Hand-over note: driverless pallet truck for pallet runs between packing line and store

I visited a packaging firm that moves full pallets from line to store by hand truck all day. Two of our dealers have customers with the same job. They want a driverless low-lift pallet truck that a dealer can install and service. We expect 300 a year.

**The work**
- 1,500 kg on a pallet, load centre 600 mm from the fork heel.
- Pallets of 1,200 x 800 mm to EN 13698-1, and 1,200 x 1,000 mm ones with the same openings, entered from the end that has no board across the floor. Openings are 100 mm high and 227.5 mm wide, each side of a 145 mm block.
- Pallet at least 80 mm clear of the floor, up within 5 s.
- 1.4 m/s loaded, and ramps of 3 %.
- Eight hours on one charge at ten pallets an hour, 50 m loaded and 50 m back. It charges itself.

**The site**
- Dry indoor concrete, never below 5 °C, with dips and humps of 5 mm.
- No wires or tape in the floor.
- At most 1,900 mm long, 850 wide and 2,100 high, for the goods lift and the doors. Turning radius at most 1,700 mm.
- The goods lift takes 2,000 kg. With a reserve kept, the truck itself may weigh 350 kg.
- People walk in the same aisles. It must meet ISO 3691-4, warn people where it is heading, and be easy for anyone to stop or drive by hand.

**Dealers**
- One fitter with ordinary tools changes the battery and worn drive tyres. Nothing lifted for that weighs over 15 kg.

**Money and workshop**
- Manufacturing cost at most 9,500 euros, or the dealers can't compete with a hand truck and a driver.
- We are a sheet-metal, welding and machining shop. Tooling made only for this truck may cost 15,000 euros in all.

# The design

**Where 1,500 kg goes**

A counterbalanced truck would carry the load behind its wheels. With the load centre about 700 mm behind the axle and the body's own centre 700 mm ahead, it needs 1,500 kg of body. The limit is 350 kg, so the forks must stand on their own rollers.

One steered drive wheel sits in the nose, 1,276 mm ahead of the raised load rollers. The load centre is 927 mm behind the drive wheel, so the rollers take 1,500 x 927 / 1,276 = 1,090 kg, or 545 kg each. The drive wheel takes 410 kg of payload plus its part of the truck, just under 6 kN at pick-up.

Two fixed driven wheels side by side would turn the truck about their own axle, and drag the loaded rollers sideways over the floor. They also need a second gearbox and brake. The cost aim decides for one drive wheel.

**Forks that fit the opening**

The tines are 170 mm wide with 220 mm between them. That leaves 37 mm beside the centre block and 20 mm outside. They lie at 85 mm and rise 115 mm to 200, which lifts the pallet 100 mm off the floor. Each is a channel folded from 5 mm S355, because roller, arm and push rod must lie under its top with the forks down.

**Lifting both ends together**

One upright cylinder lifts the fork frame. Payload and forks weigh (1,500 + 90) x 9.81 = 15.6 kN. A 45 mm bore gives 19 kN at 120 bar, and the rest is for friction. At 2.6 l/min it moves 27 mm/s, so its 113 mm of working stroke takes 4.2 s.

A plain screw jack at 35 % efficiency would need 1.2 kW for the same 430 W of lifting. The 800 W pump pack also weighs the load through its pressure and holds it on a check valve.

Two pairs of levers and two upper links form a parallelogram between drive frame and forks. The tube that joins the levers turns on a cross shaft and works two rods to the roller arms. At pick-up each roller's 5.4 kN acts on a 130 mm arm, while the horn stands 34 mm above the pivot: 5.4 x 130 / 34 = 21 kN in the rod. Pull rods would avoid buckling, but their 36 mm horns would hang below a pivot that is only 32 mm above the floor with the forks down. So the rods push.

A 20 mm rod over 954 mm buckles at 18 kN. At 30 mm the figure is 90 kN. The neck of 20 mm at the arm lowers that to an estimated 75 kN.

**The heel takes the thrust**

The cross shaft is 35 mm thick and bears in 12 mm lugs right beside the levers' tube, so its bending stress stays near 120 MPa with a centred load, and near 150 MPa with the load 45 mm off centre. The heel plate is 20 mm thick, to bring the tines' inner flanges to bear. A rolled cowl follows the path of the hood's edge, and the gap stays too narrow for a finger through the whole lift.

**Driving**

At 1.4 m/s a 190 mm wheel turns at 141 rpm. With 2 % rolling resistance and a 3 % ramp, 1,800 kg needs 880 N, or 84 N m. A 1.5 kW motor of 4.8 N m through 21:1 gives 4.8 x 21 x 0.94 = 95 N m. The motor stands upright over the wheel: a 22:66 helical stage, then a 6:42 spiral bevel pair. We can't generate spiral bevel teeth, so a gear maker supplies that pair.

The gear case's neck reaches into the wheel and puts the inner axle bearing under the tread. The hub sits on a 1:10 cone, drawn on by one M12 screw.

**Steering on the spot**

Turning a standing 70 mm tyre under 6 kN takes about 0.7 x 6,000 x 0.0175 = 74 N m. The servo's reducer gives 40 N m, and 24:96 teeth make that 150 N m at the wheel. At its 64 N m peak the pinion pulls with 64 / 0.024 / cos 20° = 2.8 kN. That needs a reducer with taper roller bearings, rated 3 kN. Steering covers 90° each way, so the truck turns about a point between its load rollers.

Two castors steady the nose. Each has a spring of 39 N/mm and moves 20 mm up and 8 mm down, so in a 5 mm dip the drive wheel loses only 2 x 5 x 39 = 390 N to them.

**A shift on one charge**

Per hour, loaded driving takes about 65 Wh, empty driving and starts 20, lifting 10 and electronics 80. Eight hours need 1.4 kWh. Two 25.6 V, 40 Ah lithium iron phosphate modules hold 2.05 kWh and weigh 23 kg. Lead-acid at 35 Wh/kg would weigh about 59 kg. Splitting the battery keeps each module at 11.5 kg and fills the room on both sides of the drive. The site never freezes, so the cells need no heater for charging.

Two copper strips on the nose meet the dock. They stay dead until the truck senses the dock's pilot voltage.

**Seeing, warning, stopping**

The navigation laser sits on a slim post with its top at 1,864 mm, above most heads and below the doors. Two low safety scanners look out over the bumper. The brake gives 8 x 21 = 168 N m, or 1,770 N. Down a 3 % ramp that stops 1,800 kg in about 1.1 m, plus 0.4 m of reaction, inside the 2 m field.

A pressure edge 35 mm above the floor keeps shoes out. Stop buttons stand on both flanks, a floor spotlight shows the way ahead, and a pendant drives the truck by hand. There is no safety scanner at the fork tips, so forks-first travel is held to 0.3 m/s. Even at that speed a tip can pin an ankle against a wall, so before release a safety-rated device must watch the way behind the forks, with and without a pallet, and stop the truck before it touches anyone. Its type and reach, and how it lets the forks into a pallet, have to be worked out, and it adds to the cost.

**Made 300 times a year**

- Frames: mostly laser- or plasma-cut S355 and S235, folded or rolled, and welded. Pivot bores are reamed, and the drive plate's pads milled, after welding.
- Nose cover: vacuum-formed ABS, 8 mm sheet drawn to about 4.2. It needs one simple tool, and in return asks for draft and generous radii. An injection mould would break the tooling budget.
- Gear housings: milled and turned from cast-iron bar, which needs no patterns.
- Pins and shafts: 42CrMo4, turned and ground.
- Motors, pump, cylinder, battery, castors, scanners and drives are bought.

**Cables across two moving joints**

The drive motor's leads lie in a loose coil above it, which takes up the steering. Fork leads hang in slack loops between the frames. Other cables cross above the ram on a guard's bridge, or run along the bulkhead.

**Assembly and service**

The drive is built on a bench, lowered into the drive frame's well and bolted down. The pump, the cylinder and the units on the bulkhead come next. Then the fork frame is pinned on, and the electrical panel, battery, post and covers follow. Both covers come off with the post standing. The battery modules slide out forward. With the wheel steered across, its screw is reached under the skirt.

The cone still holds the hub when that screw is out. Seated with about 40 kN, at a friction of 0.15 it lets go at 40 x (0.15 - 0.05) / (0.15 + 0.05) = 20 kN. So the hub's face has two M10 threads, 90 mm apart. With the nose jacked up and the threads level, the wheel screw goes back in without its washer, and a 40 x 20 mm steel bar is laid across its head. Two M10 x 80 screws through the bar then draw the wheel off with 10 kN each, about 20 N m on an ordinary spanner. Bar and screws are supplied with the truck.

**Check against the brief**

- Payload 1,500 kg: met for a centred load. With 25 kg of fork on each roller, 45 mm off centre gives 545 + 25 + 1,500 x 45 / 390 = 743 kg, close to the roller's 750 kg rating, so we allow 40 mm. One heel bush then bears about 36 MPa, and its wear is to be tested.
- Pallet fit: met. Pallets with boards across the floor can't be used, as there are no entry rollers.
- Clearance and lift time: met, 100 mm and 4.2 s.
- Speed and 3 % ramp: met by calculation, 84 of 95 N m.
- Eight hours: 1.4 of 2.05 kWh, to be tested.
- Self-charging: provided, to be tested with the dock.
- Floor: castor travel covers the 5 mm. The lowest skids clear the floor by 14 mm.
- Size: met, 1,726 mm long at the worst fork position, 760 wide, 1,864 high.
- Turning radius: met, about 1,535 mm with forks down.
- Mass: estimated at 270 to 290 kg, to be weighed.
- Warning, stopping and hand driving: provided by spotlight, stop buttons and pendant, but the warning is missed in forks-first travel. The spotlight points ahead only, so forks-first travel still needs one that lights the floor behind the forks.
- Navigation without floor marks: to be tested.
- ISO 3691-4: missed until people behind the forks are detected. The model still lacks the device that watches there. The rest is to be tested.
- Service: met for the battery, 11.5 kg a module. Met for the tyre by exchanging the whole wheel, about 7 kg, as the tyre is pressed on to its hub. The supplied bar and two screws draw it off with ordinary spanners. The pump is awkward: the right battery module and upper link come off first.
- Tooling and 9,500 euros: not costed. Both must be priced before release, with the device and the second spotlight for the way behind the forks included. The single drive wheel, the formed cover and the cut-and-folded frames serve them.

design.py (build123d, millimetres) builds the pieces and their assembly, and ends with product, the parts list, where each made piece names the folder of its shop programs. Its other words: bodies: what moves as one, the first standing still; joins: how the copies of a body hold; joints: a tree, each at 0 in the pose drawn; stops: copies that meet at the end of a range; loops: pins that close a linkage; couples: gears, screws, belts and cables; rolls: how it runs on the floor; springs: their two ends; cables: drawn only; order: each copy with the way it comes from, and how far; show: about six seconds of the product at work; along: threaded on before the wire is fixed; carries: the load of its use; yearly: how many are made in a year; spec: the ratings, loads, sizes and flows of such a product; drives: what moves each axis; tools: tool points with their payload. Part 1 of 6:

FILE: design.py
"""Driverless low-lift pallet truck for 1,500 kg: +x is the nose, x = 0 the back of the hood; the forks stand raised."""
import functools
import math

from build123d import *


def sin(a): return math.sin(math.radians(a))
def cos(a): return math.cos(math.radians(a))
def tan(a): return math.tan(math.radians(a))
def polar(r, a): return r * cos(a), r * sin(a)


SIDES = (-1, 1)  # right, left
UP, DOWN, FORE, AFT, LEFT, RIGHT = (0, 0, 1), (0, 0, -1), (1, 0, 0), (-1, 0, 0), (0, 1, 0), (0, -1, 0)
FLIP = Rot(180, 0, 0)
PLAY = 0.05  # off the shaft, in running fits and on spigots
TIGHT, CUP_TIGHT, TYRE_TIGHT = 0.015, 0.04, 0.09  # on a shaft, under a bearing (m6); off a bore, round a bearing (P7); on the hub, under the tyre's band
CROWN_TIGHT, BUSH_TIGHT = 0.05, 0.05  # off the bore of the crown wheel, which is shrunk on; on a wrapped bush as it is sold
END_PLAY = 0.8  # between a welded lug and a circlip
SLIP = 0.2  # on a cut hole that takes a tube to be welded
LEAD = 0.5  # lead-in chamfer
EDGE_BREAK = 0.3  # on the cut edges of large sheet pieces that a hand meets
CLEAR = {3: 3.4, 4: 4.5, 5: 5.5, 6: 6.6, 8: 9, 10: 11, 12: 13.5}  # ISO 273 clearance holes
PITCH = {3: 0.5, 4: 0.7, 5: 0.8, 6: 1, 8: 1.25, 10: 1.5, 12: 1.75}
SINK_D, SINK_H = 14, 8.6  # counterbore for an M8 cap screw
CLINCH = {4: 5.4, 6: 8.7}  # holes for self-clinching nuts
PLATE_T = 10  # frame plates, lugs and levers

# Housing
DECK_Z, FLOOR_Z, SKIRT_Z = 738, 225, 128
HALF_W, FLANK_R, FLANK_Z, FLANK_ARC = 343, 1100, 270, 23.5
HOOD_L, HOOD_T, HOOD_R = 155, 3, 15
ARCH_HALF, ARCH_Z = 266, 545  # the fork frame fills this opening to within 6 all through the lift
HOOD_POST_D, HOOD_POST_Y, HOOD_POST_Z, HOOD_POST_THREAD = 20, 300, 405, 18
STOP_X, STOP_ANGLE, STOP_HOLE = 85, 20.5, 22.3  # 22 mm panel hole, IEC 60947-5-1
ISOLATOR_X = 26
DECK_TONGUE, DECK_GAP, DECK_SCREW_Y = 34, 1, 50  # the hood lifts off round the post and the isolator
RATING_L, RATING_H, RATING_T, RATING_X, RATING_Z, RATING_EDGE, RIVET_HOLE = 134, 102, 1, 69, 181, 6, 3.3

# Nose cover
SEAM_X, NOSE_X, FRONT_R = 157, 411, 1350
NOSE_TAPER, NOSE_LEAN, NOSE_FOOT = 4, 1, FLOOR_Z + 0.2
NOSE_SHEET, NOSE_WALL = 8, 4.2  # the sheet thins as it is drawn
BROW_Z, BROW_SLOPE, TOP_REAR_Z, TOP_SLOPE, CREASE_R, SHOULDER_R = 640, 33, 728, 8, 46, 42
PLINTH_X, PLINTH_HALF, PLINTH_R, PLINTH_DRAFT, PLINTH_EDGE = 320, 108, 25, 22, 7
PLINTH_SLOPE = 1.5  # draft of the plinth's top
PANEL_Z, PANEL_HALF, PANEL_DEEP, PANEL_R, PANEL_DRAFT, PANEL_EDGE = (280, 580), (166, 198), 7, 26, 35, 6

# Skirt and bumper, in plan
SKIRT_T, SKIRT_KNEE, SKIRT_CORNER, SKIRT_BOW, SKIRT_R = 4, 134, (370, 327), 650, 44
RAIL_T, RAIL_NOSE, RAIL_CORNER, RAIL_END, RAIL_R = 6, 425, (378, 343), (150, 355), 60
BUMPER_LOW, BUMPER_H, BUMPER_DEEP = 35, 45, 25  # too low for a shoe to pass under; its face leads the charging strips by more than it needs to switch
BUMPER_Z, BUMPER_FOOT, BUMPER_GROOVE = BUMPER_LOW + BUMPER_H / 2, 7, 3
SHELF_Z, SHELF_IN = 70, 328
STAY_X, STAY_L = 172, 30
BLOCK_W, BLOCK_H, BLOCK_T, BLOCK_Z, BLOCK_R, BLOCK_EDGE, BLOCK_SCREW_Y = 122, 84, 22, 181, 6, 3, 50
BLOCK_POCKET, BLOCK_FLOOR, BLOCK_SINK, BLOCK_WINDOW = (86, 68), 8, (8, 7), (52, 12)
STRIP_L, STRIP_H, STRIP_T, STRIP_SUNK, STRIP_PITCH, STRIP_SCREW_Y, STRIP_SINK = 100, 16, 4, 3, 44, 36, 9
TERMINAL_Y, TERMINAL_SINK, PALM_T, TERMINAL_REACH, TERMINAL_BARREL = -16, 11.2, 1.7, 18.25, 5.5  # the lead's lug is clamped straight on to the copper
SPRING_WASHER_D, SPRING_WASHER_T, SPRING_WASHER_B = 9.2, 1.2, 1.8  # DIN 127 B, M5

# Drive frame
WALL_X, WALL_GAP = 137, 2  # back of the bulkhead; room between it and the hood
BAY_X = WALL_X + PLATE_T
WING_T, WELL_HALF, WELL_T, WELL_X, WELL_Z = 8, 130, 15, 385, 78
WELL_Y = WELL_HALF + WELL_T / 2
WELL_SCREWS, WELL_THREAD, WELL_PAD_X, WELL_PAD = (235, 295, 355), 18, 222, 4  # the drive plate lies on two raised pads, milled level in the welded frame
GUIDES = [(310, 322.5, -NOSE_TAPER), (369, 290, -75)]  # x, y and turn of the blocks that locate the nose cover; they leave the battery's way free
GUIDE_L, GUIDE_H = 30, 14
TOP_X, TOP_HALF, GUSSET_Y, GUSSET_H = 6, 76, 68, 50
SEAT_R, SEAT_FOOT, SEAT_GUSSET_Z, SEAT_GUSSET_X = 30, 56, 140, (150, 230)  # the gusset takes the hinge seat's pull across to the well cheek
WALL_RIB_Y, WALL_RIB_DEEP, WALL_RIB_TOP = 141, (66, 30), 715  # the ribs carry the upper links' push and the post down to the well cheeks
DUCTS = [(-184, 68), (-72, 60), (16, 64), (98, 64), (183, 66)]  # y and width of the cable slots in the bulkhead
DUCT_Z, DUCT_H = 640, 44
GUARD_X, GUARD_T, GUARD_HALF, GUARD_TOP, GUARD_TAB = 46, 2, 240, 664, 16  # the guard parts the wiring from the fork's cowl
BRIDGE_Z, BRIDGE_HALF = 596, 42  # its floor carries the cables across, 60 above the ram's head
TIE_X, TIE_Y, TIE_W, TIE_T, TIE_H, TIE_SLOT = (59, 123), 30, 4.8, 1.3, 7.2, (3, 7)

# Castors and low scanners
CASTOR_X, CASTOR_Y, CASTOR_D, CASTOR_W, CASTOR_H, CASTOR_TRAIL, CASTOR_HOLES, CASTOR_T = 240, 255, 75, 45, 100, 28, (60, 80), 5
CARRIER_L, CARRIER_W, CARRIER_T, CARRIER_TRAVEL, CARRIER_DROOP = 80, 100, 20, 20, 8  # the castor rises 20 over a sill, and follows 8 into a dip
STEM_D, STEM_SEAT, STEM_L, STEM_THREAD, STEM_WASHER, SLEEVE_D, SLEEVE_BORE = 20, 18, 76, 16, (9, 28, 3), 38, 32
SPRING_D, SPRING_WIRE, SPRING_COILS, SPRING_FREE = 59, 7, 4.5, 107  # 39 N/mm: 390 N as drawn, 1,160 N at the stop
CARRIER_Z = CASTOR_H + CARRIER_T
SPRING_L, SLEEVE_L, SLEEVE_GUIDE = FLOOR_Z - WING_T - CARRIER_Z, FLOOR_Z - CARRIER_Z - CARRIER_TRAVEL, STEM_L - CARRIER_TRAVEL - CARRIER_DROOP
SCANNER_X, SCANNER_Y, SCANNER_Z, SCANNER_H, SCANNER_SCREW = 342, 252, 182, 86, 21
HANGER_T, HANGER_L, HANGER_W = 4, 56, 76

# Forks and lift linkage
LIFT, FORK_Z = 115, 200
TINE_L, TINE_W, TINE_H, TINE_T, TINE_R, TINE_Y = 1200, 170, 60, 5, 10, 195  # for the openings of an EN 13698-1 pallet; like all trucks with load arms and no entry rollers, it takes pallets that are open underneath
TIP_L, TIP_HALF, TIP_R, TIP_H, TIP_T, TIP_RAMP, RELIEF = 110, 42, 38, 30, 4, 130, 6
WINDOW_L, WINDOW_W, WINDOW_AHEAD = 225, 104, 50
HEEL_X, HEEL_T, HEEL_TOP, HEEL_KNEE, HEEL_NOTCH, FRAME_HALF = -50, 20, 350, 230, 54, 260
FORK_HALF, FORK_LOW, FACE_X = TINE_Y + TINE_W / 2, FORK_Z - TINE_H, HEEL_X + HEEL_T
CHEEK_X, CHEEK_TOP, CHEEK_HOLE, RIB_W, RIB_Z = 40, 585, 48, 40, (310, 490)
CONDUIT_D, CONDUIT_WALL, CONDUIT_L, CONDUIT_Y, HEEL_WAY = 12, 1.5, 740, 58, 20
GAP, EYE_W, LINK_T = 24, 23, 20  # between two lugs; what turns between them
LUG_Y, GRIP = (GAP + PLATE_T) / 2, GAP + 2 * PLATE_T
LEVER_GAP, HORN_GAP, HORN_T = 46, 64, 12  # the horns stand close to the hub's bushes, so that the rod hardly bends the hub
LEVER_Y, LEVER_GRIP, HORN_Y, HORN_GRIP = (LEVER_GAP + PLATE_T) / 2, LEVER_GAP + 2 * PLATE_T, (HORN_GAP + HORN_T) / 2, HORN_GAP + 2 * HORN_T
PIN_D, ROLLER_PIN_D, SHAFT_D, PIN_HEAD, PIN_END = 20, 16, 35, 3, 4
CIRCLIPS = {16: (15.2, 1, 3.7, 2.2, 1.7, 3.3), 20: (19, 1.2, 4, 2.6, 2, 3.6), 35: (33, 1.5, 5.6, 3.9, 2.5, 5)}  # DIN 471: groove, thickness, lug, width, hole, gap
BUSH_D, SHAFT_BUSH_D = 23, 39
SHORT_BUSH, LONG_BUSH, SHAFT_BUSH = (PIN_D, BUSH_D, 11.5, 30), (PIN_D, BUSH_D, 21.5, 30), (SHAFT_D, SHAFT_BUSH_D, 26, 47)  # ISO 3547: bore, outside, length, flange
BOSS_L, ROD_SLEEVE_L, ROD_SLEEVE_D, ROD_SLEEVE_BORE = LEVER_GAP - 4, HORN_GAP - 4, 30, 20  # tube 30 x 5
NIPPLE_D, NIPPLE_PROUD, HUB_NIPPLE_RISE, TUBE_NIPPLE_Y = 6, 1.5, 30, 110  # DIN 71412 A, M6 x 1 taper; those at the arms are reached through the tines' windows
LEVER_L, CRANK_L, CRANK_ANGLE, ROCKER_X, ROCKER_Z, SEAT_Z = 150, 49.5, 2, 6, 203, 118
LEVER_ANGLE = math.degrees(math.asin((ROCKER_Z - SEAT_Z) / LEVER_L))
LEVER_REACH = LEVER_L * cos(LEVER_ANGLE)
SEAT_X = ROCKER_X + LEVER_REACH
CRANK_X, CRANK_Z = ROCKER_X - CRANK_L * sin(CRANK_ANGLE), ROCKER_Z - CRANK_L * cos(CRANK_ANGLE)
ROCKER_LUG_T, ROCKER_LUG_R, ROCKER_LUG_AHEAD, LEVER_R = 12, 38, 9, 32  # EN 1993-1-8 pin plate: 29.5 of steel ahead of the shaft and 20.5 below it
SHAFT_GRIP = 2 * (FRAME_HALF - PLATE_T)
ROCKER_LUG_Y = (SHAFT_GRIP - ROCKER_LUG_T) / 2
TUBE_D, TUBE_BORE, TUBE_L, TUBE_SEAT = 48.3, 37.1, SHAFT_GRIP - 2 * ROCKER_LUG_T - 5, 25  # tube 48.3 x 5.6
LINK_X, LINK_Z, LINK_W, LINK_Y = -8, 456, 36, FRAME_HALF - PLATE_T - GAP / 2
ANCHOR_X, ANCHOR_Z = LINK_X + LEVER_REACH, LINK_Z - ROCKER_Z + SEAT_Z
PIVOT_X, PIVOT_Z, ARM_L, HORN_L, HORN_ANGLE, HORN_R, HORN_BACKING = -930, 147, 130, 36, 33, 15, 14
ARM_R, ARM_BELLY, ARM_MOUTH, SKID_R, SKID_L = 26, 16, 22, 18, 100  # arm plates and horns straddle the hub, so that nothing hangs below it; the pivot plates are skids
ROLLER_D, ROLLER_W, ROLLER_SPACE, ROLLER_PLAY, SPACER_D, SPACER_FIT = 74, 93, 3, 1, 27, 19.98
ARM_ANGLE = math.degrees(math.asin((PIVOT_Z - ROLLER_D / 2) / ARM_L))
ROLLER_X = PIVOT_X - ARM_L * cos(ARM_ANGLE)
HORN_X, HORN_Z = PIVOT_X - HORN_L * sin(HORN_ANGLE), PIVOT_Z + HORN_L * cos(HORN_ANGLE)
ARM_Y = (ROLLER_W + ROLLER_PLAY + PLATE_T) / 2 + ROLLER_SPACE
PIVOT_GRIP, ARM_GRIP = TINE_W - 2 * TINE_T, 2 * ARM_Y + PLATE_T
HUB_D, HUB_BORE, HUB_L, HUB_SEAT = 33.7, 21.1, PIVOT_GRIP - 2 * PLATE_T - 4, 21  # tube 33.7 x 6.3
ROD_SPAN = math.hypot(CRANK_X - HORN_X, CRANK_Z - HORN_Z)
ROD_SLOPE = math.degrees(math.atan2(CRANK_Z - HORN_Z, CRANK_X - HORN_X))
ROD_D, ROD_END, ROD_THREAD, ROD_THREAD_L = 30, 890, 20, 46  # along the rod, from the horn's pin
ROD_NECK_D, ROD_NECK, ROD_TAPER = 20, 60, 300  # slim where it passes between the arm's hub and the tine
EYE_R, EYE_L, EYE_H, EYE_TAP = 18, 90, 30, 32
EYE_HOLLOW = (34.5, 5, 28)  # corner and radius of the hollow in which the rocker's tube lies with the forks down
RAM_FOOT, RAM_HEAD = (66, 125), (55, 510)
RAM_OPEN = math.dist(RAM_FOOT, RAM_HEAD)
RAM_LEAN = math.degrees(math.atan2(RAM_HEAD[0] - RAM_FOOT[0], RAM_HEAD[1] - RAM_FOOT[1]))
LEVER_LOW = math.degrees(math.asin((ROCKER_Z - LIFT - SEAT_Z) / LEVER_L))
FORK_SHIFT = LEVER_REACH - LEVER_L * cos(LEVER_LOW)
COWL_T, COWL_GAP, COWL_FOOT, COWL_HEAD, COWL_LIP = 3, 4.5, 45, 3, 29  # the cowl is rolled to the path that the arch's edge takes along the fork frame
COWL_AXIS, COWL_R = Vector(HOOD_T - LEVER_REACH, ARCH_Z + ROCKER_Z - SEAT_Z), LEVER_L + COWL_GAP + COWL_T
BACK_TOP = COWL_AXIS.Y - (COWL_R - (FACE_X - COWL_AXIS.X) * cos(COWL_FOOT)) / sin(COWL_FOOT)
RAM_STROKE = RAM_OPEN - math.dist(RAM_FOOT, (RAM_HEAD[0] + FORK_SHIFT, RAM_HEAD[1] - LIFT))
RAM_D, RAM_ROD, RAM_BORE, RAM_BARREL, RAM_PORT = 55, 22, 45, 240, 52
RAM_TRAVEL, PISTON_Z, PISTON_L = 115, 172, 32
SENSOR_D, SENSOR_L, SWITCH_Y, SWITCH_T, SWITCH_R = 12, 50, LINK_Y - 41, 6, 78
SWITCH_LEAD = math.degrees(math.asin((LINK_W / 2 - 3) / SWITCH_R))  # at each end of the lift the edge of the link is 3 past the middle of a switch
SWITCHES = [(ANCHOR_X - SWITCH_R * cos(a), ANCHOR_Z + SWITCH_R * sin(a)) for a in (LEVER_ANGLE + SWITCH_LEAD, LEVER_LOW - SWITCH_LEAD)]
PALLET_SENSOR, PALLET_SENSOR_L = (50, FORK_Z + 30), 32  # it looks at the pallet's middle block with the forks down, and at its deck with them up

# Steered drive; s is measured along the axle from the middle of the wheel
STEER_X, WHEEL_D, WHEEL_W, RIM_D, RIM_BORE, DISH_S = 277, 190, 70, 150, 126, -15
AXLE_Z = WHEEL_D / 2
MODULE, HELIX, PINION_TEETH, WHEEL_TEETH, BACKLASH = 1.5, 15, 22, 66, 0.1
BEVEL_TEETH, CROWN_TEETH, SPIRAL, BEVEL_ADDENDUM, CROWN_ADDENDUM, BEVEL_CLEARANCE = 6, 42, 35, 1.2, 0.3, 0.2  # the last three in modules
BEVEL_RATIO = CROWN_TEETH // BEVEL_TEETH
OFFSET = MODULE * (PINION_TEETH + WHEEL_TEETH) / (2 * cos(HELIX))
CASE_S, CASE_OUT, CASE_R, CASE_TOP, CHAMBER_D, CHAMBER_S, SEAL_D = 38, 98, 70, 194, 116, 61, 47
NECK_S, CUP_S, NECK_D, NECK_BORE = -12, -3, 76, 63  # the neck reaches into the wheel, so that the inner bearing stands under the tread
NECK_FLANGE, NECK_T, NECK_PCD, NECK_SPIGOT, NECK_SPIGOT_L = 110, 10, 94, 68, 6
INNER_BEARING, OUTER_BEARING, PINION_BEARING = (30, 62, 17.25, 16, 14), (25, 52, 16.25, 15, 13), (17, 40, 13.25, 12, 11)  # ISO 355: 30206, 30205, 30203
INNER_CUP, OUTER_CUP, PINION_CUP = [b[1] - CUP_TIGHT for b in (INNER_BEARING, OUTER_BEARING, PINION_BEARING)]
SHIM = 0.5  # DIN 988, picked to set the bearings and the mesh of the bevel gears
AXLE_COLLAR, CROWN_S, CROWN_END, CROWN_R, CROWN_TOE = 38, 70, 92, 56, 40
TAPER, TAPER_S, AXLE_START, HUB_S, HUB_BOSS = 10, -14, -44, -47, 56  # the wheel's seat: a cone of 1 in 10, as on DIN 1448 shaft ends
COVER_T, COVER_SPIGOT, COVER_BOSS, COVER_END, COVER_PCD, COVER_SCREWS = 7, 5, 64, 113, 128, 8
PLUG_Z, PLUG_D, WASHER_D, WASHER_T = 220, 10, 44, 12
CARTRIDGE_D, CARTRIDGE_FLANGE, CARTRIDGE_T, CARTRIDGE_PCD, CARTRIDGE_LOW, CARTRIDGE_BORE, COLLAR_Z = 48, 72, 5, 60, 158, 131, 156
TRAY_FLOOR, TRAY_TOP, TRAY_HALF, TRAY_BACK, TRAY_R, TRAY_POCKET, TRAY_NOOK = 200, 239, 74, 70, 58.5, 54.5, 44
TRAY_SCREWS = [(x, -s) for x in (-62, 62) for s in (50, 86)]
TABLE_SCREWS = [(x, y) for x in (-63, 63) for y in (-14, 54)]
DOWELS, DOWEL_D, DOWEL_L = [(x, 38) for x in (-63, 63)], 6, 16  # they keep the centres of the helical gears
DOWEL_SEAT, DOWEL_SLOT = DOWEL_L / 2 + 1, 8  # the second dowel only clocks the turntable, in a slot that points at the first
GEAR_Z, GEAR_W, MOTOR_SHAFT = 211, 18, 16
TABLE_T, TABLE_BOSS, TABLE_BORE, SPIGOT_H, SLEW_LAND = 14, 3, 82, 3, 134
SLEW_D, SLEW_OD, SLEW_H, SLEW_RACE, SLEW_INNER_PCD, SLEW_OUTER_PCD = 90, 210, 25, 147.5, 112, 187
SLEW_Z = TRAY_TOP + TABLE_T + TABLE_BOSS
DRIVE_Z, DRIVE_T, DRIVE_BACK, DRIVE_FRONT, DRIVE_HOLE, DRIVE_NOTCH = SLEW_Z + SLEW_H, 12, 127, 111, 160, (-57, 135)
RECESS = 3  # the slewing ring and the servo's pillars stand in milled seats, which keep the centres of the steering gears
WELL_TOP = DRIVE_Z - RECESS
DRIVE_TOP = WELL_TOP + DRIVE_T
RING_MODULE, RING_TEETH, STEER_TEETH, RING_W, RING_HUB, STEER_BOSS = 2, 96, 24, 18, 14, 10
MOTOR_Z = DRIVE_Z + RING_HUB + RING_W
MOTOR_D, MOTOR_L, MOTOR_FLANGE, MOTOR_PCD, MOTOR_NOSE = 130, 180, 160, 145, 80
BRAKE_D, BRAKE_H, BRAKE_PCD, TAIL_D, ENCODER_PCD = 105, 42, 90, 14, 64
SERVO_ANGLE, REDUCER_D, SERVO_PCD, SERVO_PILOT, SERVO_SHAFT, SERVO_JOURNAL = 127.5, 70, 62, 52, 16, 20  # the round output face of a size 70 planetary reducer, whose bearings carry the overhung pinion
SERVO_X, SERVO_Y = polar(RING_MODULE * (RING_TEETH + STEER_TEETH) / 2, SERVO_ANGLE)
PILLARS, PILLAR_D, PILLAR_H, SERVO_PLATE_T = [(-115, 56), (-115, 118), (-30, 116)], 16, 37, 8
SERVO_Z = DRIVE_TOP + PILLAR_H - 2 * RECESS + SERVO_PLATE_T

# Supply and electrics
BATTERY_L, BATTERY_W, BATTERY_H, BATTERY_Y, BATTERY_EAR, BATTERY_PLUG_Z = 198, 122, 300, 210, 4, 495  # a module at each side: 7.2 l for eight cells of 148 x 27 x 129 in two tiers, 141 Wh/l
BATTERY_EAR_HOLES, BATTERY_FOOT_HOLES = [(s * 35, BATTERY_H + 14) for s in SIDES], [(BATTERY_L + 13, s * 14) for s in SIDES]
BATTERY_EAR_SCREWS = [(s * BATTERY_Y + y, FLOOR_Z + z) for s in SIDES for y, z in BATTERY_EAR_HOLES]
BATTERY_FOOT_SCREWS = [(BAY_X + x, s * BATTERY_Y + y) for s in SIDES for x, y in BATTERY_FOOT_HOLES]
PUMP_Y, PUMP_Z, PUMP_SCREW, PUMP_SINK, PUMP_REACH = -200, 290, 28, 18, 46  # it lies across the truck, behind the bulkhead
PUMP_BLOCK, PUMP_TANK, PUMP_MOTOR = (90, 44), (90, 108), (80, 130)  # height or diameter, length
PUMP_VALVE, PUMP_SENSOR, PUMP_TERMINALS, PUMP_UNION = (-75, 7, 89), (-53, -12, 85), (-46, 130, 48), (-42, 22, -59)  # their ends, from the middle of the mounting face
PANEL_TOP, PANEL_T, PANEL_X, PANEL_HALF_W, PANEL_FLANGE = 609, 3, 335, 235, 36
PANEL_SCREWS, PANEL_WAY, SERVO_WAY, SERVO_WAY_D = [(y, 586) for y in (-120, -40, 40, 120)], 56, (176, 14), 25
DEVICE_X = 258
TRACTION_DRIVE, STEERING_DRIVE, COMPUTER = (-180, 140, 94, 48), (-84, 130, 68, 38), (180, 140, 100, 45)  # y, length, width, height
MAIN_CONTACTOR, PUMP_CONTACTOR, CHARGE_CONTACTOR = [(y, z, 84, 50, 58) for y, z in ((-160, 525), (-76, 525), (116, 350))]  # y, z, length, width, height
SAFETY_UNIT, CONVERTER, FUSE_BLOCK, PRECHARGE = (-130, 424, 108, 100, 40), (70, 520, 120, 56, 32), (144, 500, 120, 56, 36), (-118, 525, 74, 30, 16)
CLIP_D, CLIP_W, CLIP_T, CLIP_REACH, CLIP_Z, CLIP_YS = 7, 10, 1.2, 11.5, 425, (-20, 60)  # two clips hold the pump's minus core on the bulkhead
EAR, EAR_T, SOCKET_H = 12, 3, 6
CONTACTOR_SOCKETS, CONVERTER_SOCKETS = [(16, -12, 14), (16, 12, 14), (-16, -8, 14), (-16, 12, 9)], [(-30, 0, 12), *[(x, y, 9) for x in (8, 32) for y in (-12, 12)]]  # up, across, diameter
SAFETY_SOCKETS = [(x, y, 11) for x in (-28, 0, 28) for y in (-36, -18, 0, 18, 36)]
PRECHARGE_SOCKETS = [(x, -8, 6) for x in (-16, 16)]
FUSE_SOCKETS = [(x, y, 14) for x in (-36, -12, 12, 36) for y in (-14, 14)]
BOARD_X, BOARD_Y, BOARD_L, BOARD_W, BOARD_T, STANDOFF_L = 244, 80, 120, 80, 1.6, 12
BOARD_Z, BOARD_HOLES = PANEL_TOP - PANEL_T + STANDOFF_L, [(x, y) for x in (-55, 0, 55) for y in (-35, 35)]
BOARD_SCREWS = [(BOARD_X + x, BOARD_Y + y) for x, y in BOARD_HOLES]
PLUG_ROW, PLUG_PITCH, PLUG_FIRST, PLUG_H = 32, 11.5, 10, 7
PLUG_NAMES = {1: ("supply", "valve", "pump", "spot", "right lamp", "left lamp", "bus", "safety"), -1: ("right tip", "left tip", "pallet", "up", "down", "pause", "pressure", "charge")}
PLUG_COLUMNS = sorted(s * (PLUG_FIRST + k * PLUG_PITCH) for s in SIDES for k in range(4))
BOARD_PLUGS = {name: (x, s * PLUG_ROW) for s in SIDES for name, x in zip(PLUG_NAMES[s], PLUG_COLUMNS)}

# Cross handle
LID_X, LID_L, LID_W, LID_T = 236, 154, 200, 4
LID_SCREWS = [(x, y) for x in (174, 252) for y in (-86, 86)]
BUTTONS, BUTTON_D, BUTTON_WAY = [(226, -52), (218, 0)], 16, 25
LID_Z = DECK_Z + LID_T
BRACKET_T, BRACKET_X, BRACKET_W, BRACKET_H, BRACKET_SCREWS = 6, 290, 196, 66, [(-84, 686), (84, 686)]
BOX_X, BOX_W, BOX_H, BOX_DEEP, BOX_T, BOX_BACK_T, BOX_SCREWS = 303, 162, 82, 34, 2, 6, (112, 34)
BAR_D, BAR_WALL, BAR_L, BAR_Z, GRIP_D, GRIP_L = 22, 2, 380, 792, 32, 100
BAR_X = BOX_X - 18

# Post, screen, pendant
POST_X, POST_D, POST_WALL, POST_WAY = 85, 48, 3, 36
FOOT_L, FOOT_W, FOOT_T, FOOT_R, FOOT_SCREWS = 78, 116, 12, 8, (52, 88)
CASE_X, CASE_Z, CASE_W, CASE_H, CASE_TOP_X, CASE_TILT, CASE_T, BACK_T = POST_X + POST_D / 2, 1118, 290, 190, 189, 11, 2, 3
CASE_SCREWS, CASE_SCREW_X, CASE_WAY, CASE_LIP, CASE_INLET, CASE_INLET_D = (-95, 95), 22, 25, 14, (48, -40), 12
GLASS_W, GLASS_H, GLASS_UP, SCREEN_STUDS, KEYS, KEY_PITCH, KEY_D, KEY_DROP = 202, 120, 8, (232, 126), 6, 16, 4, 5
PENDANT_X, PENDANT_Z, PENDANT_Y, PENDANT_GRIP_Y, PENDANT_GRIP_D, PENDANT_FLANGE = 140, 1194, -154, -218, 30, 37
HOLDER_T, HOLDER_W, HOLDER_DROP, HOLDER_REACH, HOLDER_SCREW, HOLDER_GUSSET = 3, 56, 38, 70, 10, (22, 38)
COIL_R, COIL_WIRE, COIL_PITCH = 6, 4.5, 7
COIL_PATH = [(140, -218, 962), (120, -226, 895), (92, -240, 822), (68, -254, 768), (82, -264, 742), (108, -236, 753), (110, -165, 749), (104, -92, 749)]

# Sensor head
HEAD_X, HEAD_L, HEAD_W, HEAD_Z, HEAD_H, HEAD_T = 136, 160, 124, 1658, 74, 3
SKIN_T, CAP_X, CAP_Z, CAP_LOW = 2, (68, 210), 1816, 1672
HEAD_SCREWS, CAMERA_SCREW, CAP_SLOT = [(89, 1689), (184, 1689)], (186, 1749), (165, 1759, 6, 30)
LAMP_X, LAMP_Z, LAMP_D, LAMP_T, LAMP_SCREW, LAMP_WAY = 134, 1712, 66, 4, 28, 12
GRILLE_Y, GRILLE_Z, SPEAKER_SCREW, SPEAKER_DEEP = 26, 1704, 38, 22
LIDAR_X, LIDAR_SCREW, HEAD_WAY = 160, 22, (100, 0)
CAMERA_AT, CAMERA_TILT, CAMERA_PITCH = (218, 1773), 35, 60
ARM_W, ARM_PATH, ARM_SCREW, SPOT_AT, SPOT_TILT = 60, [(190, 1814), (238, 1814), (270, 1762), (308, 1762)], (200, 18), (300, 1803), 35
SPOT_FOOT = 293
DROP_X, DROP_W, DROP_L, DROP_SCREW, FLOOR_CAMERA, FLOOR_TILT, FLOOR_EARS = 142, 52, 30, 10, (158, 1606), 50, (20, 31)
DROP_WAY, HEAD_WAY_D = 170, 10  # holes for leads


# ---------------------------------------------------------------- drawing aids
def outline(*corners):
    """A face from its corners (x, y), or (x, y, r) where the corner is rounded."""
    points = [Vector(c[0], c[1]) for c in corners]
    runs = []
    for k, (corner, here) in enumerate(zip(corners, points)):
        back, on = (points[k - 1] - here).normalized(), (points[(k + 1) % len(points)] - here).normalized()
        r, half = corner[2] if len(corner) > 2 else 0, back.get_angle(on) / 2
        runs.append([here + back * (r / tan(half)), here + (back + on).normalized() * (r / sin(half) - r), here + on * (r / tan(half))] if r else [here])
    edges = []
    for run, after in zip(runs, runs[1:] + runs[:1]):
        if len(run) == 3:
            edges.append(Edge.make_three_point_arc(*run))
        if (after[0] - run[-1]).length > 1e-6:
            edges.append(Edge.make_line(run[-1], after[0]))
    face = Face(Wire(edges))
    return face if face.normal_at().Z > 0 else -face


def shifted(corners, by):
    """The same open line, moved to its left."""
    ways = [(Vector(b[0], b[1]) - Vector(a[0], a[1])).normalized() for a, b in zip(corners, corners[1:])]
    moved = []
    for corner, a, b in zip(corners, ways[:1] + ways, ways + ways[-1:]):
        step = Vector(-(a + b).Y, (a + b).X) * (by / (1 + a.dot(b)))
        moved.append((corner[0] + step.X, corner[1] + step.Y, *(r - by * math.copysign(1, a.cross(b).Z) for r in corner[2:])))
    return moved


def strip(corners, thickness):
    """Section of a folded sheet that lies to the left of the line."""
    return outline(*corners, *shifted(corners, thickness)[::-1])


def belt(*circles):
    """The outline round circles (x, y, r), given anticlockwise; r = 0 is a sharp corner."""
    pairs = list(zip(circles, circles[1:] + circles[:1]))
    normals = [math.degrees(math.atan2(b[1] - a[1], b[0] - a[0]) - math.acos((a[2] - b[2]) / math.dist(a[:2], b[:2]))) for a, b in pairs]
    def rim(c, angle): return Vector(c[0], c[1]) + Vector(*polar(c[2], angle))
    edges = []
    for k, (a, b) in enumerate(pairs):
        if a[2]:
            start, sweep = normals[k - 1], (normals[k] - normals[k - 1]) % 360
            edges.append(Edge.make_three_point_arc(rim(a, start), rim(a, start + sweep / 2), rim(a, start + sweep)))
        edges.append(Edge.make_line(rim(a, normals[k]), rim(b, normals[k])))
    return Face(Wire(edges))


def holes(d, *places):
    """Round holes in the sketch that is being drawn."""
    for place in places:
        add(Face(Wire.make_circle(d / 2)).moved(Pos(*place)), mode=Mode.SUBTRACT)


def grid(dx, dy, x=0, y=0): return [(x + i * dx / 2, y + j * dy / 2) for i in SIDES for j in SIDES]
def circle_of(pcd, count, start=0, x=0, y=0): return [(x + pcd / 2 * cos(start + 360 * k / count), y + pcd / 2 * sin(start + 360 * k / count)) for k in range(count)]
def facing(x, y, z, way): return Plane((x, y, z), z_dir=way).location
def across(x, y, z, side): return Pos(x, y, z) * Rot(-90 * side, 0, 0)


def rod(d, z0, z1, x=0, y=0):
    return Solid.make_cylinder(d / 2, abs(z1 - z0), Plane((x, y, min(z0, z1))))


def brick(x0, x1, y0, y1, z0, z1):
    return Solid.make_box(x1 - x0, y1 - y0, z1 - z0, Plane((x0, y0, z0)))


def rims(piece, diameters):
    return [e for e in piece.edges().filter_by(GeomType.CIRCLE) if e.is_closed and any(abs(2 * e.radius - d) < 0.01 for d in diameters)]


def lead_in(piece, *diameters):
    """Chamfers both mouths of the through bores of these diameters."""
    chamfer(rims(piece, diameters), LEAD)


def deburred(blank, *diameters):
    """A sheet piece with its cut outline broken on both faces and at its outer corners, and so the holes of these diameters."""
    with BuildPart() as piece:
        add(blank)
        normals = {}
        for face in piece.faces():
            for edge in face.outer_wire().edges():
                normals.setdefault(edge, []).append(face.normal_at(edge @ 0.5))
        sharp = [e for e, n in normals.items() if n[0].dot(n[-1]) < 0.5 and not blank.is_inside(e @ 0.5 + (n[0] - n[-1]) * 0.1)]
        chamfer(sharp + rims(piece, diameters), EDGE_BREAK)
    return piece.part


def mouth(d, place):
    """The lead-in of a bore that opens at place, toward its +z."""
    return Solid.make_cone(d / 2 - 1, d / 2 + LEAD, 1 + LEAD).moved(place * Pos(0, 0, -1 - LEAD))


def blind(d, depth, place, pitch=None):
    """A tapped blind hole from a face at place, down its -z: thread, then the tap drill and its point."""
    pitch = pitch or PITCH[d]
    core, floor = (d - pitch) / 2, depth + 3 * pitch
    section = Plane.XZ * outline((0, 0), (d / 2, 0), (d / 2, -depth), (core, -depth), (core, -floor), (0, -floor - core / tan(59)))
    return Solid.revolve(section, 360, Axis.Z).moved(place)


def turned(*corners):
    """A round piece from its half section: corners (diameter, z), or (diameter, z, chamfer)."""
    points, cut = [Vector(c[0] / 2, c[1]) for c in corners], []
    for k, (corner, here) in enumerate(zip(corners, points)):
        beside = (points[k - 1], points[(k + 1) % len(points)])
        cut += [here + (p - here).normalized() * corner[2] for p in beside] if len(corner) > 2 else [here]
    with BuildPart() as piece:
        with BuildSketch(Plane.XZ):
            add(outline(*[(p.X, p.Y) for p in cut]))
        revolve(axis=Axis.Z)
    return piece.part


def teeth(module, count, helix=0):
    """Involute teeth of 20 degrees in the normal plane, one of them on +x."""
    pitch_r, pressure = module * count / (2 * cos(helix)), math.atan(tan(20) / cos(helix))
    base, tip, root = pitch_r * math.cos(pressure), pitch_r + module, pitch_r - 1.25 * module
    def involute(a): return math.tan(a) - a
    def half(r): return math.degrees(math.pi / (2 * count) - BACKLASH / (2 * pitch_r) + involute(pressure) - involute(math.acos(min(base / r, 1))))
    foot = max(root + 0.3 * module, base)
    flank = [(r, half(r)) for r in (foot, (foot + tip) / 2, tip)]
    floor = half(foot) + math.degrees(0.15 * module / root)
    edges = []
    for k in range(count):
        def point(r, a): return Vector(*polar(r, 360 * k / count + a))
        edges += [Edge.make_line(point(root, -floor), point(foot, -flank[0][1])), Edge.make_three_point_arc(*[point(r, -a) for r, a in flank]),
                  Edge.make_three_point_arc(point(tip, -flank[2][1]), point(tip, 0), point(tip, flank[2][1])),
                  Edge.make_three_point_arc(*[point(r, a) for r, a in flank[::-1]]), Edge.make_line(point(foot, flank[0][1]), point(root, floor)),
                  Edge.make_line(point(root, floor), point(root, 360 / count - floor))]
    return Face(Wire(edges))


def helical(count, width, hand):
    """A helical gear's rim from z = 0 up; the tooth on +x lies at half the width."""
    twist = hand * math.degrees(width * sin(HELIX) * 2 / (MODULE * count))
    return Solid.extrude_linear_with_rotation(teeth(MODULE, count, HELIX).rotate(Axis.Z, -twist / 2), (0, 0, 0), (0, 0, width), twist)


KEYS_6885 = {5: (5, 3, 2.3), 8: (7, 4, 3.3)}  # DIN 6885 by width: height, depth in the shaft, depth in the hub


def keyway(d, width, z0, z1):
    return brick(0, d / 2 + KEYS_6885[width][2], -width / 2, width / 2, z0, z1)


def keyed_bore(d, z0, z1):
    return [rod(d, z0, z1), mouth(d, Pos(0, 0, z1)), mouth(d, Pos(0, 0, z0) * FLIP), keyway(d, 5, z0, z1)]


def key_seat(d, width, length, z):
    """The key's place in a shaft along z, on its +x side."""
    with BuildPart() as seat:
        with BuildSketch(Plane.YZ.offset(d / 2 - KEYS_6885[width][1])):
            with Locations((0, z)):
                SlotOverall(length, width, rotation=90)
        extrude(amount=KEYS_6885[width][0])
    return seat.part


def pan(length, width, height, t):
    """A sheet tray on z = 0 with four walls, bent at a radius of one thickness; the corners stay open."""
    with BuildPart() as tray:
        for plane, span, run in ((Plane.XZ, length, width), (Plane.YZ, width, length)):
            with BuildSketch(plane):
                add(strip([(-span / 2, height), (-span / 2, 0, 2 * t), (span / 2, 0, 2 * t), (span / 2, height)], t))
            extrude(amount=run / 2 - 2 * t, both=True)
            with BuildSketch(plane):
                with Locations(*[(s * (span - t) / 2, 2 * t) for s in SIDES]):
                    Rectangle(t, height - 2 * t, align=(Align.CENTER, Align.MIN))
            extrude(amount=run / 2 - t - 0.2, both=True)
    return tray.part


# ---------------------------------------------------------------- housing
def hood_line():
    """The hood's outside, across the truck, from the left foot over the deck."""
    knee = FLANK_Z + FLANK_R * tan(FLANK_ARC / 2)
    half = [(HALF_W, SKIRT_Z), (HALF_W, knee, FLANK_R), (HALF_W - (DECK_Z - knee) * tan(FLANK_ARC), DECK_Z, HOOD_R)]
    return half + [(-c[0], *c[1:]) for c in half[::-1]]


def round_nose(end, corner, nose_x, radius):
    half = [end, (*corner, radius), (nose_x, SKIRT_KNEE, SKIRT_BOW)]
    return [(c[0], -c[1], *c[2:]) for c in half] + half[::-1]


SKIRT_LINE = round_nose((SEAM_X, HALF_W), SKIRT_CORNER, NOSE_X, SKIRT_R)
RAIL_LINE = round_nose(RAIL_END, RAIL_CORNER, RAIL_NOSE, RAIL_R)
STOPS = [facing(STOP_X, s * (HALF_W - FLANK_R * (1 - cos(STOP_ANGLE))), FLANK_Z + FLANK_R * sin(STOP_ANGLE), (0, s * cos(STOP_ANGLE), sin(STOP_ANGLE))) for s in SIDES]
DECK_SCREWS = [(ISOLATOR_X, s * DECK_SCREW_Y) for s in SIDES]
RIVETS = grid(RATING_L - 2 * RATING_EDGE, RATING_H - 2 * RATING_EDGE, RATING_X, RATING_Z)
PLINTH = Pos(SEAM_X, 0, DECK_Z) * Rot(0, PLINTH_SLOPE, 0) * Pos(-SEAM_X, 0, -DECK_Z)  # tilts all that stands on the plinth


def nose_crown(inset, low):
    """Front, brow and top of the nose cover: one profile, swung about an upright axis far behind it."""
    axis = Axis((NOSE_X - FRONT_R, 0, 0), (0, 0, 1))
    def front(z): return NOSE_X - (z - FLOOR_Z) * tan(NOSE_LEAN)
    def top(x): return TOP_REAR_Z - (x - SEAM_X) * tan(TOP_SLOPE)
    rise = (top(front(BROW_Z)) - BROW_Z) / (1 - tan(BROW_SLOPE) * tan(TOP_SLOPE))
    line = [(front(low - 20), low - 20), (front(BROW_Z), BROW_Z, CREASE_R), (front(BROW_Z) - rise * tan(BROW_SLOPE), BROW_Z + rise, CREASE_R), (0, top(0))]
    with BuildPart() as crown:
        revolve((Plane.XZ * outline((0, low - 20), *shifted(line, inset))).rotate(axis, -25), axis=axis, revolution_arc=50)
    return crown.part


@functools.cache
def nose_body(inset, back, low, rounder=0):
    """All that lies inside the nose cover's skin, less inset; rounder is added to the radius of its small edges."""
    with BuildPart() as body:
        add(nose_crown(inset, low))
        split(bisect_by=Plane.YZ.offset(back))
        split(bisect_by=Plane.XY.offset(low))
        for s in SIDES:  # flanks
            with Locations(Pos(SEAM_X, s * HALF_W, FLANK_Z) * Rot(0, 0, -s * NOSE_TAPER) * Pos(0, -s * FLANK_R, 0) * Rot(0, 90, 0)):
                Cylinder(FLANK_R - inset, 1200, mode=Mode.INTERSECT)
        fillet([e for e in body.edges() if abs(e.center().Y) > 180 and e.center().X > back + 60 and e.center().Z > low + 5], SHOULDER_R - inset)
        with BuildSketch(Plane(PLINTH).offset(DECK_Z - inset)):  # plinth under the handle
            grow = inset * tan(PLINTH_DRAFT) - inset / cos(PLINTH_DRAFT)
            RectangleRounded(2 * (PLINTH_X + grow), 2 * (PLINTH_HALF + grow), PLINTH_R + grow)
        plinth = extrude(amount=-60, taper=-PLINTH_DRAFT, mode=Mode.PRIVATE)
        add(plinth.fillet(PLINTH_EDGE - inset + rounder, plinth.faces().sort_by(Axis.Z)[-1].edges()).split(Plane.YZ.offset(back)))
        fillet([e for e in body.edges(Select.NEW) if e.center().X > back + 1], PLINTH_EDGE + inset)
        with BuildSketch(Plane.YZ.offset(NOSE_X - 40)):  # sunk front panel
            (z0, z1), (w0, w1) = PANEL_Z, PANEL_HALF
            add(outline((-w0, z0, PANEL_R), (w0, z0, PANEL_R), (w1, z1, PANEL_R), (-w1, z1, PANEL_R)))
            offset(amount=inset / cos(PANEL_DRAFT) - 25 * tan(PANEL_DRAFT))
        panel = (extrude(amount=45, taper=-PANEL_DRAFT, mode=Mode.PRIVATE) - nose_crown(inset + PANEL_DEEP, low)).solid()
        add(panel.fillet(PANEL_EDGE + inset, panel.faces().sort_by(SortBy.AREA)[-2].edges()), mode=Mode.SUBTRACT)
        fillet(body.edges(Select.NEW), PANEL_EDGE - inset + rounder)
    return body.part


def plinth_holes(screw):
    return [rod(d, DECK_Z - 12, DECK_Z + 1, *p).moved(PLINTH) for d, points in ((screw, LID_SCREWS), (BUTTON_WAY, BUTTONS)) for p in points]


def make_nose_cover():
    with BuildPart() as cover:
        add(nose_body(0, SEAM_X, NOSE_FOOT))
        add(nose_body(NOSE_WALL, SEAM_X - 5, FLOOR_Z - 5), mode=Mode.SUBTRACT)
        add(plinth_holes(CLEAR[6]), mode=Mode.SUBTRACT)
    return cover.part


def deck_outline(gap):
    back, tip, tongue = POST_X - FOOT_L / 2 - gap, ISOLATOR_X - DECK_TONGUE / 2 - gap, DECK_TONGUE / 2 + gap
    half = [(HOOD_L + gap, FOOT_W / 2 + gap), (back, FOOT_W / 2 + gap, FOOT_R + gap), (back, tongue, 4 - gap), (tip, tongue, tongue)]
    return outline(*half, *[(c[0], -c[1], *c[2:]) for c in half[::-1]])


def hood_blank():
    with BuildPart() as hood:
        with BuildSketch(Plane.YZ):
            add(strip(hood_line(), HOOD_T))
        extrude(amount=HOOD_L)
        with BuildSketch(Plane.XY.offset(DECK_Z)):
            add(deck_outline(DECK_GAP))
            with Locations(*DECK_SCREWS):
                Circle(CLEAR[6] / 2)
        extrude(amount=-HOOD_T, mode=Mode.SUBTRACT)
        add([rod(STOP_HOLE, -8, 2).moved(place) for place in STOPS], mode=Mode.SUBTRACT)
        add([rod(RIVET_HOLE, -HOOD_T, 0).moved(across(x, -HALF_W, z, -1)) for x, z in RIVETS], mode=Mode.SUBTRACT)
    return hood.part


def make_hood():
    return deburred(hood_blank())


def make_deck_plate():
    # stays under the post's foot, and closes the notch in the hood
    with BuildPart() as plate:
        with BuildSketch():
            add(deck_outline(0))
            holes(POST_WAY, (POST_X, 0))
            holes(STOP_HOLE, (ISOLATOR_X, 0))
            holes(CLEAR[8], *grid(*FOOT_SCREWS, POST_X))
        extrude(amount=-HOOD_T)
    return plate.part


def hood_back_blank():
    with BuildPart() as back:
        with BuildSketch(Plane.YZ):
            arch = [(ARCH_HALF, SKIRT_Z), (ARCH_HALF, ARCH_Z, 6)]
            add(outline(*shifted(hood_line(), HOOD_T), *[(-c[0], *c[1:]) for c in arch], *arch[::-1]))
            holes(CLEAR[8], *[(s * HOOD_POST_Y, HOOD_POST_Z) for s in SIDES])
        extrude(amount=HOOD_T)
    return back.part


def make_hood_back():
    return deburred(hood_back_blank())


def make_rating_plate():
    with BuildPart() as plate:
        with BuildSketch():
            RectangleRounded(RATING_L, RATING_H, 2)
            holes(RIVET_HOLE, *[(x - RATING_X, z - RATING_Z) for x, z in RIVETS])
        extrude(amount=RATING_T)
    return plate.part


def skirt_blank():
    with BuildPart() as skirt:
        with BuildSketch(Plane.XY.offset(SKIRT_Z)):
            add(strip(SKIRT_LINE, SKIRT_T))
        extrude(amount=FLOOR_Z - SKIRT_Z)
        with BuildSketch(Plane.YZ.offset(NOSE_X)):
            with Locations((0, BLOCK_Z)):
                RectangleRounded(BLOCK_POCKET[0], BLOCK_POCKET[1] - 8, 8)  # for the charging leads
            with Locations(*[(s * BLOCK_SCREW_Y, BLOCK_Z) for s in SIDES]):
                Circle(4 / 2)
        extrude(amount=-SKIRT_T, mode=Mode.SUBTRACT)
    return skirt.part


def make_skirt():
    return deburred(skirt_blank())


def bumper_rail_blank():
    with BuildPart() as rail:
        with BuildSketch():
            add(strip(RAIL_LINE, RAIL_T))
        extrude(amount=BUMPER_H / 2, both=True)
    return rail.part


def make_bumper_rail():
    return deburred(bumper_rail_blank())


def make_bumper_shelf():
    with BuildPart() as shelf:
        with BuildSketch():
            add(outline(*shifted(RAIL_LINE, RAIL_T)))
            add(outline((RAIL_END[0] + 2, SHELF_IN), (325, SHELF_IN, 25), (345, WELL_HALF - 4), (RAIL_NOSE, WELL_HALF - 4), (RAIL_NOSE, 400), (RAIL_END[0] + 2, 400)), mode=Mode.INTERSECT)
        extrude(amount=WING_T / 2, both=True)
    return shelf.part


def make_bumper_stay():
    with BuildPart() as stay:
        with BuildSketch(Plane.XZ):
            Rectangle(STAY_L, FLOOR_Z - WING_T - WELL_Z, align=(Align.CENTER, Align.MIN))
        extrude(amount=WING_T / 2, both=True)
    return stay.part


def make_charging_block():
    with BuildPart() as block:
        with BuildSketch():
            RectangleRounded(BLOCK_W, BLOCK_H, BLOCK_R)
        extrude(amount=BLOCK_T)
        chamfer(block.edges().group_by(Axis.Z)[-1], BLOCK_EDGE)
        with BuildSketch():
            RectangleRounded(*BLOCK_POCKET, 8)
        extrude(amount=BLOCK_T - BLOCK_FLOOR, mode=Mode.SUBTRACT)
        with BuildSketch(Plane.XY.offset(BLOCK_T)):
            with GridLocations(0, STRIP_PITCH, 1, 2):
                RectangleRounded(STRIP_L + 0.4, STRIP_H + 0.4, 4.2)
        extrude(amount=-STRIP_SUNK, mode=Mode.SUBTRACT)
        with BuildSketch(Plane.XY.offset(BLOCK_T)):
            with GridLocations(0, STRIP_PITCH, 1, 2):
                RectangleRounded(*BLOCK_WINDOW, 4.2)
        extrude(amount=-BLOCK_FLOOR, mode=Mode.SUBTRACT)
        with Locations(*[(*p, BLOCK_T) for p in grid(2 * STRIP_SCREW_Y, STRIP_PITCH)]):
            Hole(CLEAR[4] / 2)
        with Locations(*[(s * BLOCK_SCREW_Y, 0, BLOCK_T) for s in SIDES]):
            CounterBoreHole(CLEAR[4] / 2, BLOCK_SINK[0] / 2, BLOCK_SINK[1])
    return block.part


def make_charging_strip():
    with BuildPart() as contact:
        with BuildSketch():
            RectangleRounded(STRIP_L, STRIP_H, 4)
        extrude(amount=STRIP_T)
        with Locations(*[(s * STRIP_SCREW_Y, 0, STRIP_T) for s in SIDES]):
            CounterSinkHole(CLEAR[4] / 2, STRIP_SINK / 2, counter_sink_angle=90)
        with Locations((TERMINAL_Y, 0, STRIP_T)):
            CounterSinkHole(CLEAR[5] / 2, TERMINAL_SINK / 2, counter_sink_angle=90)
    return contact.part


# ---------------------------------------------------------------- drive frame
def ear_screws(length, width):
    return [(-(length - EAR) / 2, -width / 2 + 10), ((length - EAR) / 2, width / 2 - 10)]


def on_wall(unit): return Plane((WALL_X, unit[0], unit[1]), x_dir=(0, 0, 1), z_dir=(-1, 0, 0)).location
def on_panel(unit): return Pos(DEVICE_X, unit[0], PANEL_TOP)

WALL_UNITS, PANEL_UNITS = (MAIN_CONTACTOR, PUMP_CONTACTOR, CHARGE_CONTACTOR, SAFETY_UNIT, CONVERTER, FUSE_BLOCK, PRECHARGE), (TRACTION_DRIVE, STEERING_DRIVE, COMPUTER)
WALL_SCREWS = [on_wall(u) * Pos(*p, EAR_T) for u in WALL_UNITS for p in ear_screws(*u[2:4])]
DEVICE_SCREWS = [on_panel(u) * Pos(*p, EAR_T) for u in PANEL_UNITS for p in ear_screws(*u[1:3])]
CLIPS = [on_wall((y, CLIP_Z)) for y in CLIP_YS]
CLIP_SCREWS = [p * Pos(CLIP_REACH, 0, 2 * CLIP_T) for p in CLIPS]
PUMP_SCREWS = [facing(BAY_X, PUMP_Y, PUMP_Z + s * PUMP_SCREW, FORE) for s in SIDES]


def bulkhead_blank():
    with BuildPart() as wall:
        with BuildSketch(Plane.YZ):
            rim, low, tongue = shifted(hood_line(), HOOD_T + WALL_GAP), FLOOR_Z - WING_T, WELL_HALF + WELL_T
            add(outline(*rim[1:-1], (rim[-1][0], low), (-tongue, low), (-tongue, WELL_Z), (tongue, WELL_Z), (tongue, low), (rim[0][0], low)))
            for y, width in DUCTS:
                with Locations((y, DUCT_Z)):
                    RectangleRounded(width, DUCT_H, 10, mode=Mode.SUBTRACT)
            holes(44, *[(s * BATTERY_Y, BATTERY_PLUG_Z) for s in SIDES])
            holes(8, *BATTERY_EAR_SCREWS, *BRACKET_SCREWS)
            holes(6, *PANEL_SCREWS)
            holes(4, *[(p.position.Y, p.position.Z) for p in WALL_SCREWS + CLIP_SCREWS])
        extrude(amount=PLATE_T)
    return wall.part


def make_bulkhead():
    with BuildPart() as wall:
        add(deburred(bulkhead_blank()))
        with Locations(*[Pos(-WALL_X, 0, 0) * p for p in PUMP_SCREWS]):
            CounterSinkHole(CLEAR[8] / 2, PUMP_SINK / 2, counter_sink_angle=90)
    return wall.part


def well_cheek_blank(spare=0):
    with BuildPart() as cheek:
        with BuildSketch(Plane.XZ):
            pad, edge = WELL_TOP + spare, WELL_TOP - WELL_PAD
            add(outline((BAY_X, WELL_Z), (WELL_X, WELL_Z), (WELL_X, WELL_TOP - 8), (WELL_X - 8 - spare, pad), (WELL_PAD_X + spare, pad), (WELL_PAD_X - WELL_PAD, edge), (BAY_X, edge)))
        extrude(amount=WELL_T / 2, both=True)
    return cheek.part


def make_well_cheek():
    with BuildPart() as cheek:
        add(deburred(well_cheek_blank()))
        add([blind(8, WELL_THREAD, Pos(x, 0, WELL_TOP)) for x in WELL_SCREWS], mode=Mode.SUBTRACT)
    return cheek.part


def make_floor_wing():
    with BuildPart() as wing:
        with BuildSketch():
            inside = shifted(SKIRT_LINE, SKIRT_T)
            add(outline(*inside, (inside[-1][0], HALF_W - 6), (BAY_X, HALF_W - 6), (BAY_X, 0)))
            add(outline((BAY_X, WELL_HALF + WELL_T), (NOSE_X, WELL_HALF + WELL_T), (NOSE_X, HALF_W), (BAY_X, HALF_W)), mode=Mode.INTERSECT)
            holes(SLEEVE_D + SLIP, (CASTOR_X, CASTOR_Y))
            holes(8, *BATTERY_FOOT_SCREWS[2:])
        extrude(amount=WING_T / 2, both=True)
    return wing.part


def make_cover_guide():
    with BuildPart() as guide:
        with BuildSketch(Plane.XZ):
            add(outline((-GUIDE_L / 2, 0), (GUIDE_L / 2, 0), (GUIDE_L / 2 - 4, GUIDE_H, 4), (4 - GUIDE_L / 2, GUIDE_H, 4)))
        extrude(amount=WING_T / 2, both=True)
    return guide.part


def make_hinge_seat():
    with BuildPart() as seat:
        with BuildSketch(Plane.XZ):
            top = FLOOR_Z - WING_T - SEAT_Z
            add(belt((0, 0, SEAT_R), (SEAT_FOOT, -2, 0), (SEAT_FOOT, top, 0), (-10, top, 0)))
            holes(HUB_D + SLIP, (0, 0))
        extrude(amount=LINK_T / 2, both=True)
    return seat.part


def bush_housing(d, length):
    half = length / 2
    return turned((BUSH_D, -half, LEAD), (d, -half, LEAD), (d, half, LEAD), (BUSH_D, half, LEAD))


def make_seat_boss():
    return bush_housing(HUB_D, BOSS_L)


def make_seat_gusset():
    with BuildPart() as gusset:
        with BuildSketch():
            (back, front), cheek, seat = SEAT_GUSSET_X, WELL_HALF + WELL_T, TINE_Y - LINK_T / 2
            add(outline((back, cheek), (front, cheek), (front, cheek + 5), (back + 35, seat), (back, seat)))
        extrude(amount=PLATE_T / 2, both=True)
    return gusset.part


def make_bulkhead_rib():
    with BuildPart() as rib:
        with BuildSketch(Plane.XZ):
            foot, head = [BAY_X + deep for deep in WALL_RIB_DEEP]
            add(outline((BAY_X, WELL_TOP - WELL_PAD), (foot, WELL_TOP - WELL_PAD), (foot, ANCHOR_Z), (head, PANEL_TOP - PANEL_FLANGE), (head, WALL_RIB_TOP - 20), (BAY_X + 8, WALL_RIB_TOP), (BAY_X, WALL_RIB_TOP)))
        extrude(amount=WING_T / 2, both=True)
    return rib.part


def make_link_lug():
    with BuildPart() as lug:
        with BuildSketch(Plane.XZ):
            add(belt((0, 0, 21), (WALL_X - ANCHOR_X, -28, 0), (WALL_X - ANCHOR_X, 28, 0)))
            holes(PIN_D, (0, 0))
        extrude(amount=PLATE_T / 2, both=True)
        lead_in(lug, PIN_D)
    return lug.part


def make_cylinder_lug():
    with BuildPart() as lug:
        with BuildSketch(Plane.XZ):
            reach = WALL_X - RAM_FOOT[0]
            add(outline((reach, -42), (reach, 175), (reach - 14, 175), (36, 24, 10), (-24, 24, 23), (-24, -22, 22)))
            holes(PIN_D, (0, 0))
        extrude(amount=PLATE_T / 2, both=True)
        lead_in(lug, PIN_D)
    return lug.part


def make_switch_bracket():
    with BuildPart() as bracket:
        with BuildSketch(Plane.XZ):
            add(belt((*SWITCHES[1], 15), (WALL_X, ANCHOR_Z + 26, 0), (WALL_X, ANCHOR_Z + 66, 0), (*SWITCHES[0], 15)))
            holes(SENSOR_D, *SWITCHES)
        extrude(amount=SWITCH_T / 2, both=True)
    return bracket.part
